Subject: Single-use 384-well PCR plate

Hello,

Our sequencing labs need a full-skirted 384-well PCR plate, about 1,000,000 a year. Robots fill it, it is sealed with film, spun, cycled between 55 and 95 °C, read through the film and thrown away.

It must follow ANSI/SLAS 1 (127.76 x 85.48 mm footprint), 3 (flange 2.41 mm high, at least 1.27 mm wide) and 4 (16 x 24 wells at 4.5 mm, centred). Wells stay at least 1 mm above the standing plane (ANSI/SLAS 2). Overall height is at most 12 mm and empty mass at most 36 g, for our stackers and centrifuge carriers.

Each well holds 30 µl with at least 3 mm free below the film, and has a mouth at least 2.7 mm across. The film needs a flat, unbroken land at least 0.3 mm wide round every well. Whatever touches the sample must be free of nucleases and human DNA.

The cycler block measures 119 x 77 mm and stands 6 mm above its surround. Its two corners at column 24 are cut by 5 mm at 45°; the other two are square. A plate turned end for end must not seat. The cavities are 3.4 mm across at the mouth, taper at 17° included and are 4.5 mm deep. Samples should follow the block's temperature closely. The heated lid presses with 300 N.

Plates are stored at -80 °C and see 120 °C for short times. They spin at 2,200 g in flat-floored carriers. The heat sealer presses with 98 N on a flat bed. Peeling can pull 40 N on one column of 16 wells, and must not damage the plate. The gripper squeezes the long sides at mid-length with 26 N, through 20 mm pads 5 mm above the standing plane.

Plates are stacked open or sealed with 0.1 mm film. They must not slide off each other, and nothing may touch the film below.

Regards,
Laboratory Operations

**Design reasoning**

**What the plate has to survive**

The wells want a thin, clean wall that passes heat. The plate round them has to hold a grid 103.5 mm long, flat and in place, at 95 °C.

Per well, the loads are small:
- Lid: 300 / 384 = 0.8 N down.
- Peel: 40 / 16 = 2.5 N up.
- Spin: with a 32 g plate, each well carries 0.083 g of plate and 0.03 g of sample, so 0.113 g x 2,200 x 9.81 = 2.4 N.

The hard case is the peel on the plate as a whole. All 40 N pull on one line across a surface full of holes.

**One plastic or two**

A plate all in polypropylene is the simple answer. It suits the sample and fills thin walls, but it shrinks about 1.5 %, or 1.6 mm over the grid. If that varies by a fifth, each end column is about 0.15 mm out. It also loses most of its stiffness at 95 °C. A plate all in polycarbonate keeps its shape, but is a poor choice for long, 0.25 mm thick walls.

I use both: a clear polycarbonate frame, and 384 wells in natural medical polypropylene. The frame shrinks first and fixes the grid. Only polypropylene and the film touch the sample.

Wells moulded separately and pressed in would mean placing 384 million a year. Moulding them straight into the frame's holes removes that step and any fit between them.

**Holding wells that do not bond**

Polypropylene hardly sticks to polycarbonate, so shape must hold each well. In a plain hole only the lips would hold. I make each hole 3.8 mm across at both faces of the deck and 3.6 mm at half depth. The well fills this waist and spreads to 4.1 mm on each face, so each lip overlaps the deck by 0.15 mm a side.

Under peel the lower lip bears on 1.9 mm² of deck: 2.5 / 1.9 = 1.3 MPa. At -80 °C the collar shrinks only about 0.02 mm more than its hole (3.8 mm x 100 K x 0.00005 per K).

Wider lips would eat into the 0.4 mm of bare deck between neighbours, where the mould for the wells must shut.

**The well, from block to film**

The block fixes the cone: 17° included and 3.4 mm across where it enters. The cone is 4.0 mm long, so it clears the bottom of the 4.5 mm cavity and seats on its flanks. Its wall is 0.25 mm.

Heat passes through about 28 mm² of wall: 0.0002 W/mm·K x 28 / 0.25 = 0.022 W/K. Thirty microlitres of water store 0.126 J/K, so the sample lags by about 6 s. Twice the wall would double that.

Above the cone a nearly straight barrel opens to a 3.0 mm bore, with a lead-in to 3.3 mm at the top. The well is 9.2 mm deep and holds 54 µl to the brim; 30 µl stands 3.4 mm below it. With a 0.3 mm floor, and tips 1.1 mm above the standing plane, the height comes to 10.6 mm.

The rim is a flat ring from 3.3 to 4.0 mm, so the land is 0.35 mm wide. It stands 0.4 mm above the deck, so the film touches rims and nothing else.

**How thick the deck must be**

The webs between holes are only 0.7 mm wide at the faces and 0.9 mm at the waist. For a 2 mm deck I estimate 36 to 39 MPa under the 40 N peel, against a yield of about 60 MPa; this is still to be tested. Stress goes with the inverse square of thickness, so 1.5 mm would see up to 39 x (2 / 1.5)² = 69 MPa and yield. A 3 mm deck would add about 5,400 mm³, or 6.5 g, and take the plate to 38.5 g, over the limit. The deck is 2 mm, without ribs.

**Skirt, foot and the wrong way round**

The skirt wall is 1.47 mm thick. The gripper bends it about the deck's underside, 3.2 mm above the pads: 26 x 3.2 = 83 N·mm on a section modulus of 20 x 1.47² / 6 = 7.2 mm³, or 12 MPa.

The well grid is symmetrical, so a reversed plate would seat unless the skirt stops it. I cut the skirt's two corners at column 24, inside and out. The block's square corners then overlap the cut inner wall by about 1.4 mm when the plate is centred, and still by about 0.4 mm when it is pushed to the end of its play. The right way round, the skirt clears the block by at least 1 mm.

The foot and its hollow are not cut. ANSI/SLAS 1 asks for a 3.18 mm radius at all four corners of the foot, and a foot cut like the skirt would end about 3.1 mm short of that at two of them.

When the cones seat, the foot hangs 5.1 mm below the block's face, 0.9 mm short of the surround.

**Stacking without touching the film**

Resting tips on the film below is out, so frame must stand on frame. The foot is cored 1.2 mm deep, which also avoids a thick, sinking section. Eight pads in that hollow end 0.5 mm above the sole and stand on the next deck.

The stack's pitch is therefore 10.2 - 0.5 = 9.7 mm, and the tips stay 9.7 + 1.1 - 10.6 = 0.2 mm above the rims below. The foot's rim reaches 0.5 mm down round that deck, with 0.25 mm of play a side. A shallow relief through the foot's rim beside each pad lets air in when the plate is set on a flat bench.

**Moulding at a million a year**

Both pieces are injection moulded in two shots.

*Frame.* It has 2° of draft and parts at the sole. Pins from both mould halves meet in the waists of the holes. Four valve gates sit in shallow seats on the deck's margin, and ten ejectors push on seats under it. A matt triangle, sunk 0.1 mm into the margin, points to A1, which ANSI/SLAS 4 wants marked; the cut corners show only which end is column 24. The inside edge of the deck has only a 0.3 mm radius, to limit sink. Each long skirt wall also has four small dimples, 0.35 mm deep, drawn by a slide.

*Wells.* All 384 are shot at once, with the frame as insert. Each has a pin gate under its tip, in a 0.05 mm deep seat that sinks the scar into the tip. The melt runs up the thin cone into a wall that thickens to 0.57 mm at the deck. No gate touches the bore or the land. A stripper plate pushes on the rims, so the deck takes little load.

Nothing is bought in.

**Order of assembly**

1. Mould the frame and let it shrink.
2. Move it to the second cavity, close the cores through its holes and inject the wells.
3. Tear off the gates, open the mould and strip the plate by its rims.
4. Check rims and flatness by camera and leak-test the wells.
5. Stack and bag in the cleanroom.

**Check against the brief**

- Footprint and grid: met as drawn, with a 3.18 mm radius at all four corners of the foot, and A1 marked and 12.13 and 8.99 mm from the edges.
- Flange: met, 2.41 mm high and 1.6 mm wide (at least 1.27), measured at the sole. Its rounded edges leave only about 0.36 mm of flat on top; whether clamps hold there is to be tried.
- Height 10.6 mm (at most 12), mass 32 g (at most 36), tips 1.1 mm up (at least 1): met as drawn. The tips have only 0.1 mm in hand, which warp could use up; measure them on moulded plates.
- 30 µl with 3.4 mm free (at least 3), 3.0 mm bore (2.7), 0.35 mm land (0.3): met.
- Block fit and reversed plate: met as drawn. The stop against a reversed plate is thin, about 0.4 mm at the end of its play. If it slips past on a real block, the 6.3 mm cut must grow.
- Following the block: to be tested. About 14 of the 30 µl stand above the block's face, so the lag will exceed 6 s there.
- Reading through the film: to be tested. Nothing stands between sample and film, but translucent walls pass some light between wells.
- Lid, 300 N: met by sum; 0.8 N on 2.5 mm² at the top of the cone is 0.3 MPa, and hot polypropylene yields above 5 MPa. Creep when hot is to be tested.
- -80 and 120 °C: to be tested.
- Spin: to be tested. The middle of the deck sags 1.1 mm until its tips land, with an estimated 30 MPa at the deck's edge. A landed tip bears on a narrow ring: 2.4 / 0.28 mm² = 9 MPa.
- Sealer, 98 N: to be tested. If it presses evenly, the deck sags in the same way; a landed tip then carries about 0.26 N.
- Peel, 40 N: to be tested. The deck may lift by up to 5.4 mm, as I estimate, being thin and without ribs. If that does damage, it must be thickened within the 4 g left.
- Gripper: met in the skirt, 12 MPa against about 60 MPa; not yet shown in the deck. Four webs alone behind a pad would see 26 x 4.2 / (4 x 0.7 x 2² / 6) = 59 MPa, so the spread of load is to be worked out.
- Stacking: met as drawn, with 0.1 mm left over a 0.1 mm film, if the film stays within 118 x 76 mm and so clear of the pads and the cut corners. Warp of the frame could use up that gap and is to be tested.
- Nucleases and human DNA: to be tested on cleanroom parts.
- One million a year: the two-shot process suits it; output is to be proved on the tool.

Other weak spots are slight sink where the deck meets the skirt, small inside corners, and gate scars on the deck's margin. The notch stress in those corners must be worked out before release.

design.py (build123d, millimetres) builds the pieces and their assembly, and ends with product, the parts list, where each made piece names the folder of its shop programs. Its other words: bodies: what moves as one, the first standing still; joins: how the copies of a body hold; order: each copy with the way it comes from, and how far; stands: false if it is held, hung or bolted down; in_place: wound, tied or threaded where it sits; carries: the load of its use; yearly: how many are made in a year; spec: the ratings, loads, sizes and flows of such a product.

FILE: design.py
"""384-well full-skirted PCR plate: polypropylene wells moulded into a polycarbonate frame."""
from math import cos, radians, sqrt, tan

from build123d import *


# Plate; heights are from the plane of its foot
LENGTH, WIDTH, CORNER_R = 127.76, 85.48, 3.18  # ANSI/SLAS 1 footprint
FOOT_H = 2.41  # ANSI/SLAS 3 short flange
COLUMNS, ROWS, PITCH = 24, 16, 4.5  # ANSI/SLAS 4: centred, so A1 lies 12.13 and 8.99 from the edges
HEIGHT = 10.6  # over the rims
LEAN = 12

# Frame
CUT = 6.3  # the skirt's corners at A24 and P24 key the plate to its cycler block
DECK_TOP = 10.2
DECK_T, WALL = 2, 1.4  # the webs between the holes bear a film peeled off a whole column
DECK_MID = DECK_TOP - DECK_T / 2
STEP = 1.6  # from the footprint in to the skirt
DRAFT = 2
FOOT_R, DECK_R, ROOT_R = 0.9, 0.2, 0.3
INSIDE_R, INSIDE_CORNER_R = 0.3, 1  # small, so that the deck's edge doesn't sink
HOLLOW_H = 1.2  # cores out the foot
RECESS_H = 0.5  # takes the next plate's deck with 0.25 of play; the tips stay 0.2 above that plate's rims, clear of its film
PAD_L = 10  # a pad behind each relief stands on that deck
RELIEF_L, RELIEF_X, RELIEF_Y = 11.5, 40, 20  # two under each side of the foot
RELIEF_DRAFT = 10
MARK_DEPTH = 0.1  # of ejector, gate and A1 marks
END_MARK_D, END_MARK_X = 4, 57.4
SIDE_MARK_D, SIDE_MARK_X, SIDE_MARK_Y = 2, 4.5, 36.6
GATE_MARK_D, GATE_X, GATE_Y = 2, 27, 37.8
A1_MARK_R, A1_MARK_Y = 1.4, 38.1  # a triangle that points to A1, as ANSI/SLAS 4 wants it marked
DIMPLE_W, DIMPLE_H, DIMPLE_XS, DIMPLE_Z = 1.2, 2, (-49, -15, 15, 49), 6.5
DIMPLE_DEPTH, DIMPLE_DRAFT = 0.35, 5
HOLE_D, WAIST_D = 3.8, 3.6  # the waist locks the well both ways, and leaves a collar that takes up the hole's error of place

# Well; its origin lies in the waist of its deck hole
RIM_D, COLLAR_D = 4, 4.1  # the rim is the land for the sealing film
BORE, MOUTH_D, LEAD_IN = 3, 3.3, 0.5
DEPTH, BARREL_L, BORE_DRAFT = 9.2, 5.5, 0.5  # 54 microlitres to the brim
CONE_ANGLE, CONE_WALL = 17, 0.25  # included angle; seats in the cycler's 384 block
FLOOR_T, CUP_R, TIP_R = 0.3, 0.5, 0.75  # the tips hang 1.1 above the foot, where ANSI/SLAS 2 asks 1
GATE_SEAT_D, GATE_SEAT_H = 0.7, 0.05  # sinks the gate's scar into the tip
RIM_Z = HEIGHT - DECK_MID
KNEE_Z, FLOOR_Z = RIM_Z - BARREL_L, RIM_Z - DEPTH
TIP_Z = FLOOR_Z - FLOOR_T

ON_FLOOR = (Align.CENTER, Align.CENTER, Align.MIN)
ON_LINE = (Align.CENTER, Align.MIN)


def outline(inset, z, keyed=True):
    """The footprint, drawn in by inset, at height z; keyed, its corners at column 24 are cut."""
    with BuildSketch(Plane.XY.offset(z)) as sketch:
        Rectangle(LENGTH - 2 * inset, WIDTH - 2 * inset)
        if keyed:
            chamfer(sketch.vertices().group_by(Axis.X)[-1], CUT - inset * (2 - sqrt(2)))
        fillet(sketch.vertices(), max(CORNER_R - inset, INSIDE_CORNER_R))
    return sketch.sketch


def level(part, z):
    """The outer edges of the flat face at height z."""
    return part.faces().filter_by(Plane.XY).filter_by_position(Axis.Z, z - 0.01, z + 0.01)[0].outer_wire().edges()


def cone_r(z):
    """The radius inside a well's cone at height z."""
    return BORE / 2 - BARREL_L * tan(radians(BORE_DRAFT)) - (KNEE_Z - z) * tan(radians(CONE_ANGLE / 2))


def well_grid():
    return GridLocations(PITCH, PITCH, COLUMNS, ROWS)


def gate_grid():
    return GridLocations(2 * GATE_X, 2 * GATE_Y, 2, 2)


def dimples(length):
    """The four upright dimples of the skirt wall at row P, drawn outward from their floors."""
    floor = WIDTH / 2 - STEP - (DIMPLE_Z - FOOT_H) * tan(radians(DRAFT)) - DIMPLE_DEPTH
    with BuildPart() as row:
        with BuildSketch(Plane.XZ.offset(floor)), Locations([(x, DIMPLE_Z) for x in DIMPLE_XS]):
            SlotOverall(DIMPLE_H, DIMPLE_W, rotation=90)
        extrude(amount=length, taper=-DIMPLE_DRAFT)
    return row.part


def well_bore():
    """The room for the sample: lead-in, barrel, cone and cup."""
    with BuildPart() as bore:
        with BuildSketch(Plane.XZ) as section:
            Polygon((0, FLOOR_Z), (cone_r(FLOOR_Z), FLOOR_Z), (cone_r(KNEE_Z), KNEE_Z), (BORE / 2, RIM_Z - LEAD_IN),
                    (MOUTH_D / 2, RIM_Z), (0, RIM_Z), align=None)
            fillet(section.vertices().group_by(Axis.Y)[0].sort_by(Axis.X)[-1], CUP_R)
        revolve()
    return bore.part


def well_body():
    """A well's outside: tip, cone, barrel, a collar with a lip on each face of the deck, and rim."""
    wall, lip = CONE_WALL / cos(radians(CONE_ANGLE / 2)), DECK_T / 2
    with BuildPart() as body:
        with BuildSketch(Plane.XZ) as section:
            Polygon((0, TIP_Z), (cone_r(TIP_Z) + wall, TIP_Z), (cone_r(KNEE_Z) + wall, KNEE_Z),
                    (COLLAR_D / 2, -lip), (HOLE_D / 2, -lip), (WAIST_D / 2, 0), (HOLE_D / 2, lip), (COLLAR_D / 2, lip),
                    (RIM_D / 2, RIM_Z), (0, RIM_Z), align=None)
            fillet(section.vertices().group_by(Axis.Y)[0].sort_by(Axis.X)[-1], TIP_R)
        revolve()
        with Locations((0, 0, TIP_Z)):
            Cone(GATE_SEAT_D / 2, GATE_SEAT_D / 2 - GATE_SEAT_H, GATE_SEAT_H, align=ON_FLOOR, mode=Mode.SUBTRACT)
    return body.part


def make_well():
    with BuildPart() as well:
        add(well_body())
        add(well_bore(), mode=Mode.SUBTRACT)
    return well.part


def make_frame():
    with BuildPart() as hole:
        Cone(WAIST_D / 2, HOLE_D / 2, DECK_T / 2, align=ON_FLOOR)
        mirror(about=Plane.XY)
    with BuildPart() as frame:
        # Foot, skirt and deck
        extrude(outline(0, 0, keyed=False), FOOT_H, taper=DRAFT)
        fillet(level(frame, FOOT_H), FOOT_R)
        extrude(outline(STEP, FOOT_H), DECK_TOP - FOOT_H, taper=DRAFT)
        fillet(level(frame, DECK_TOP), DECK_R)
        fillet(frame.faces().filter_by(Plane.XY).sort_by(Axis.Z)[1].inner_wires()[0].edges(), ROOT_R)
        # Hollow under the foot
        extrude(outline(STEP, 0, keyed=False), HOLLOW_H, taper=DRAFT, mode=Mode.SUBTRACT)
        fillet(level(frame, HOLLOW_H), INSIDE_R)
        # Reliefs in the foot let air under the plate on a flat bench; a stacking pad lies behind each
        for plane, at, across in ((Plane.XZ, RELIEF_X, WIDTH), (Plane.YZ, RELIEF_Y, LENGTH)):
            with BuildSketch(plane) as reliefs:
                with GridLocations(2 * at, 0, 2, 1):
                    Trapezoid(RELIEF_L, RECESS_H, 90 - RELIEF_DRAFT, align=ON_LINE)
                fillet(reliefs.vertices().group_by(Axis.Y)[-1], ROOT_R)
            extrude(amount=across, both=True, mode=Mode.SUBTRACT)
            with BuildSketch(plane), Locations((-at, HOLLOW_H), (at, HOLLOW_H)):
                Trapezoid(PAD_L, HOLLOW_H - RECESS_H, 90 - RELIEF_DRAFT, rotation=180, align=ON_LINE)
            extrude(amount=(across - STEP) / 2, both=True)
        # Room for the cycler block
        extrude(outline(STEP + WALL, RECESS_H), DECK_TOP - DECK_T - RECESS_H, taper=DRAFT, mode=Mode.SUBTRACT)
        fillet(level(frame, DECK_TOP - DECK_T), INSIDE_R)
        # Dimples in the long skirt walls
        add([dimples(STEP), dimples(STEP).mirror(Plane.XZ)], mode=Mode.SUBTRACT)
        # Seats of the frame's ejectors under the deck, and of its four valve gates on top, with the mark for A1
        with BuildSketch(Plane.XY.offset(DECK_TOP - DECK_T)):
            with GridLocations(2 * END_MARK_X, (ROWS - 1) * PITCH / 2, 2, 3):
                Circle(END_MARK_D / 2)
            with GridLocations(2 * SIDE_MARK_X, 2 * SIDE_MARK_Y, 2, 2):
                Circle(SIDE_MARK_D / 2)
        extrude(amount=MARK_DEPTH, mode=Mode.SUBTRACT)
        with BuildSketch(Plane.XY.offset(DECK_TOP)):
            with gate_grid():
                Circle(GATE_MARK_D / 2)
            with Locations((-(COLUMNS - 1) * PITCH / 2, A1_MARK_Y)):
                RegularPolygon(A1_MARK_R, 3, rotation=-90)
        extrude(amount=-MARK_DEPTH, mode=Mode.SUBTRACT)
        # Waisted holes for the wells
        with Locations((0, 0, DECK_MID)), well_grid():
            add(hole.part, mode=Mode.SUBTRACT)
    return frame.part


POSE = Rot(90 - LEAN, 0, 0) * Pos(0, WIDTH / 2, 0)

if __name__ == "__main__":
    frame, well = make_frame(), make_well()
    assembly = Compound(children=[
        POSE * frame,  # Frame-1
        *[POSE * place * Pos(0, 0, DECK_MID) * well for place in well_grid()],  # Well
    ])


def posed(x, y, z):
    return tuple((POSE * Pos(x, y, z)).position)


def act(name, mate, grip, at, by, curve, source="estimated from usual values"):
    """A thing done with other ware, the plate lying on its foot; the curve is in mm and N."""
    return {"act": name, "mate": mate, "grip": grip, "at": at, "by": by, "curve": curve, "source": source}


WELLS = [f"Well-{n + 1}" for n in range(COLUMNS * ROWS)]
MIDDLE_WELL = WELLS[(COLUMNS + 1) * ROWS // 2]
MIDDLE_COLUMN = WELLS[COLUMNS // 2 * ROWS:][:ROWS]
MIDDLE_RIM = posed(PITCH / 2 + RIM_D / 2, PITCH / 2, HEIGHT)
SKIRT = posed(0, WIDTH / 2 - STEP, DECK_TOP / 2)
UP, DOWN = tuple(Plane(POSE).z_dir), tuple(-Plane(POSE).z_dir)  # out of the wells, and into them
TIP_GAP = round(DECK_MID + TIP_Z, 1)  # the deck gives this far, until the tips land on the bench
GRAMS, SAMPLE_GRAMS, RCF = 32, 0.03, 2200
WEIGHT = GRAMS / 100
PEEL = 40  # of a film, off one column

product = {
    "name": "384-well skirted PCR plate",
    "yearly": 1000000,
    "pieces": {"Frame": {"folder": "frame", "material": "PC", "finish": "clear"},
               "Well": {"folder": "well", "material": "PP medical", "finish": "#e6e1d6 translucent plastic"}},  # natural: milky, with no pigment
    "bodies": {"plate": ["Frame-1"]},
    "joins": [[well, "Frame-1", "overmould"] for well in WELLS],
    "order": [{"put": ["Frame-1"]}, {"put": WELLS, "in_place": "moulded"}],  # the second shot
    "stands": False,
    "carries": [{"on": MIDDLE_COLUMN, "newtons": PEEL, "way": UP}],  # the whole column pulls on the deck at once
    "spec": {
        "mates": [["Frame-1", "SBS plate"], ["Frame-1", "wells 384"]],
        "wetted": WELLS, "meets": ["water", "ethanol"], "range_c": [-80, 120], "rcf": RCF, "grams": GRAMS,
        "loads": [{"on": MIDDLE_WELL, "newtons": 300 / len(WELLS), "way": DOWN, "at": MIDDLE_RIM},
                  {"on": MIDDLE_WELL, "newtons": RCF * (WEIGHT / len(WELLS) + SAMPLE_GRAMS / 100), "way": DOWN, "at": MIDDLE_RIM},
                  {"on": MIDDLE_WELL, "newtons": PEEL / ROWS, "way": UP, "at": MIDDLE_RIM},  # the peel on one collar
                  {"on": "Frame-1", "newtons": 26, "way": tuple(-Plane(POSE).y_dir), "at": SKIRT},  # a gripper's jaw
                  {"on": MIDDLE_WELL, "newtons": 5, "way": DOWN, "at": MIDDLE_RIM}],  # a tip that strikes a rim
        "acts": [
            act("plate grip", "plate gripper", "Frame-1", SKIRT, ["skirt walls"], [[0, 0], [0.1, 15]]),
            act("lift", "plate stack", "Frame-1", SKIRT, ["weight"], [[0, WEIGHT], [RECESS_H, WEIGHT], [10, WEIGHT]], "worked"),
            act("plate in nest", "SBS nest", "Frame-1", SKIRT, ["nest spring"], [[0, 0], [1, 3], [FOOT_H, 2]]),
            act("tip into well", "tip 10", MIDDLE_WELL, MIDDLE_RIM, ["well floor"], [[0, 0], [DEPTH, 0], [DEPTH + TIP_GAP, 7]]),
            act("press film on", "sealing film", MIDDLE_WELL, MIDDLE_RIM, ["deck bending", "tips on the bench"],
                [[0, 0], [TIP_GAP, 12], [TIP_GAP + 0.1, 20]]),
            act("heat seal", "heat sealer", MIDDLE_WELL, MIDDLE_RIM, ["platen springs"], [[0, 0], [5, 98]], "another maker's sealer manual"),
            act("plate into block", "384 cycler block", "Frame-1", SKIRT, ["cones seating"], [[0, 0], [4, 0], [4.1, 5]]),
            act("heated lid clamp", "heated lid", MIDDLE_WELL, MIDDLE_RIM, ["cones seating"], [[0, 0], [0.1, 20], [0.2, 200]]),
            act("plate out of block", "384 cycler block", "Frame-1", SKIRT, ["cones sticking", "weight"],
                [[0, 0], [0.1, 4], [0.5, WEIGHT], [10, WEIGHT]]),
            {**act("seal peel", "sealing film", MIDDLE_WELL, MIDDLE_RIM, ["adhesive"], [[0, 0], [5, 15], [110, 10], [120, 0]]),
             "hold": "Frame-1"}]},
}
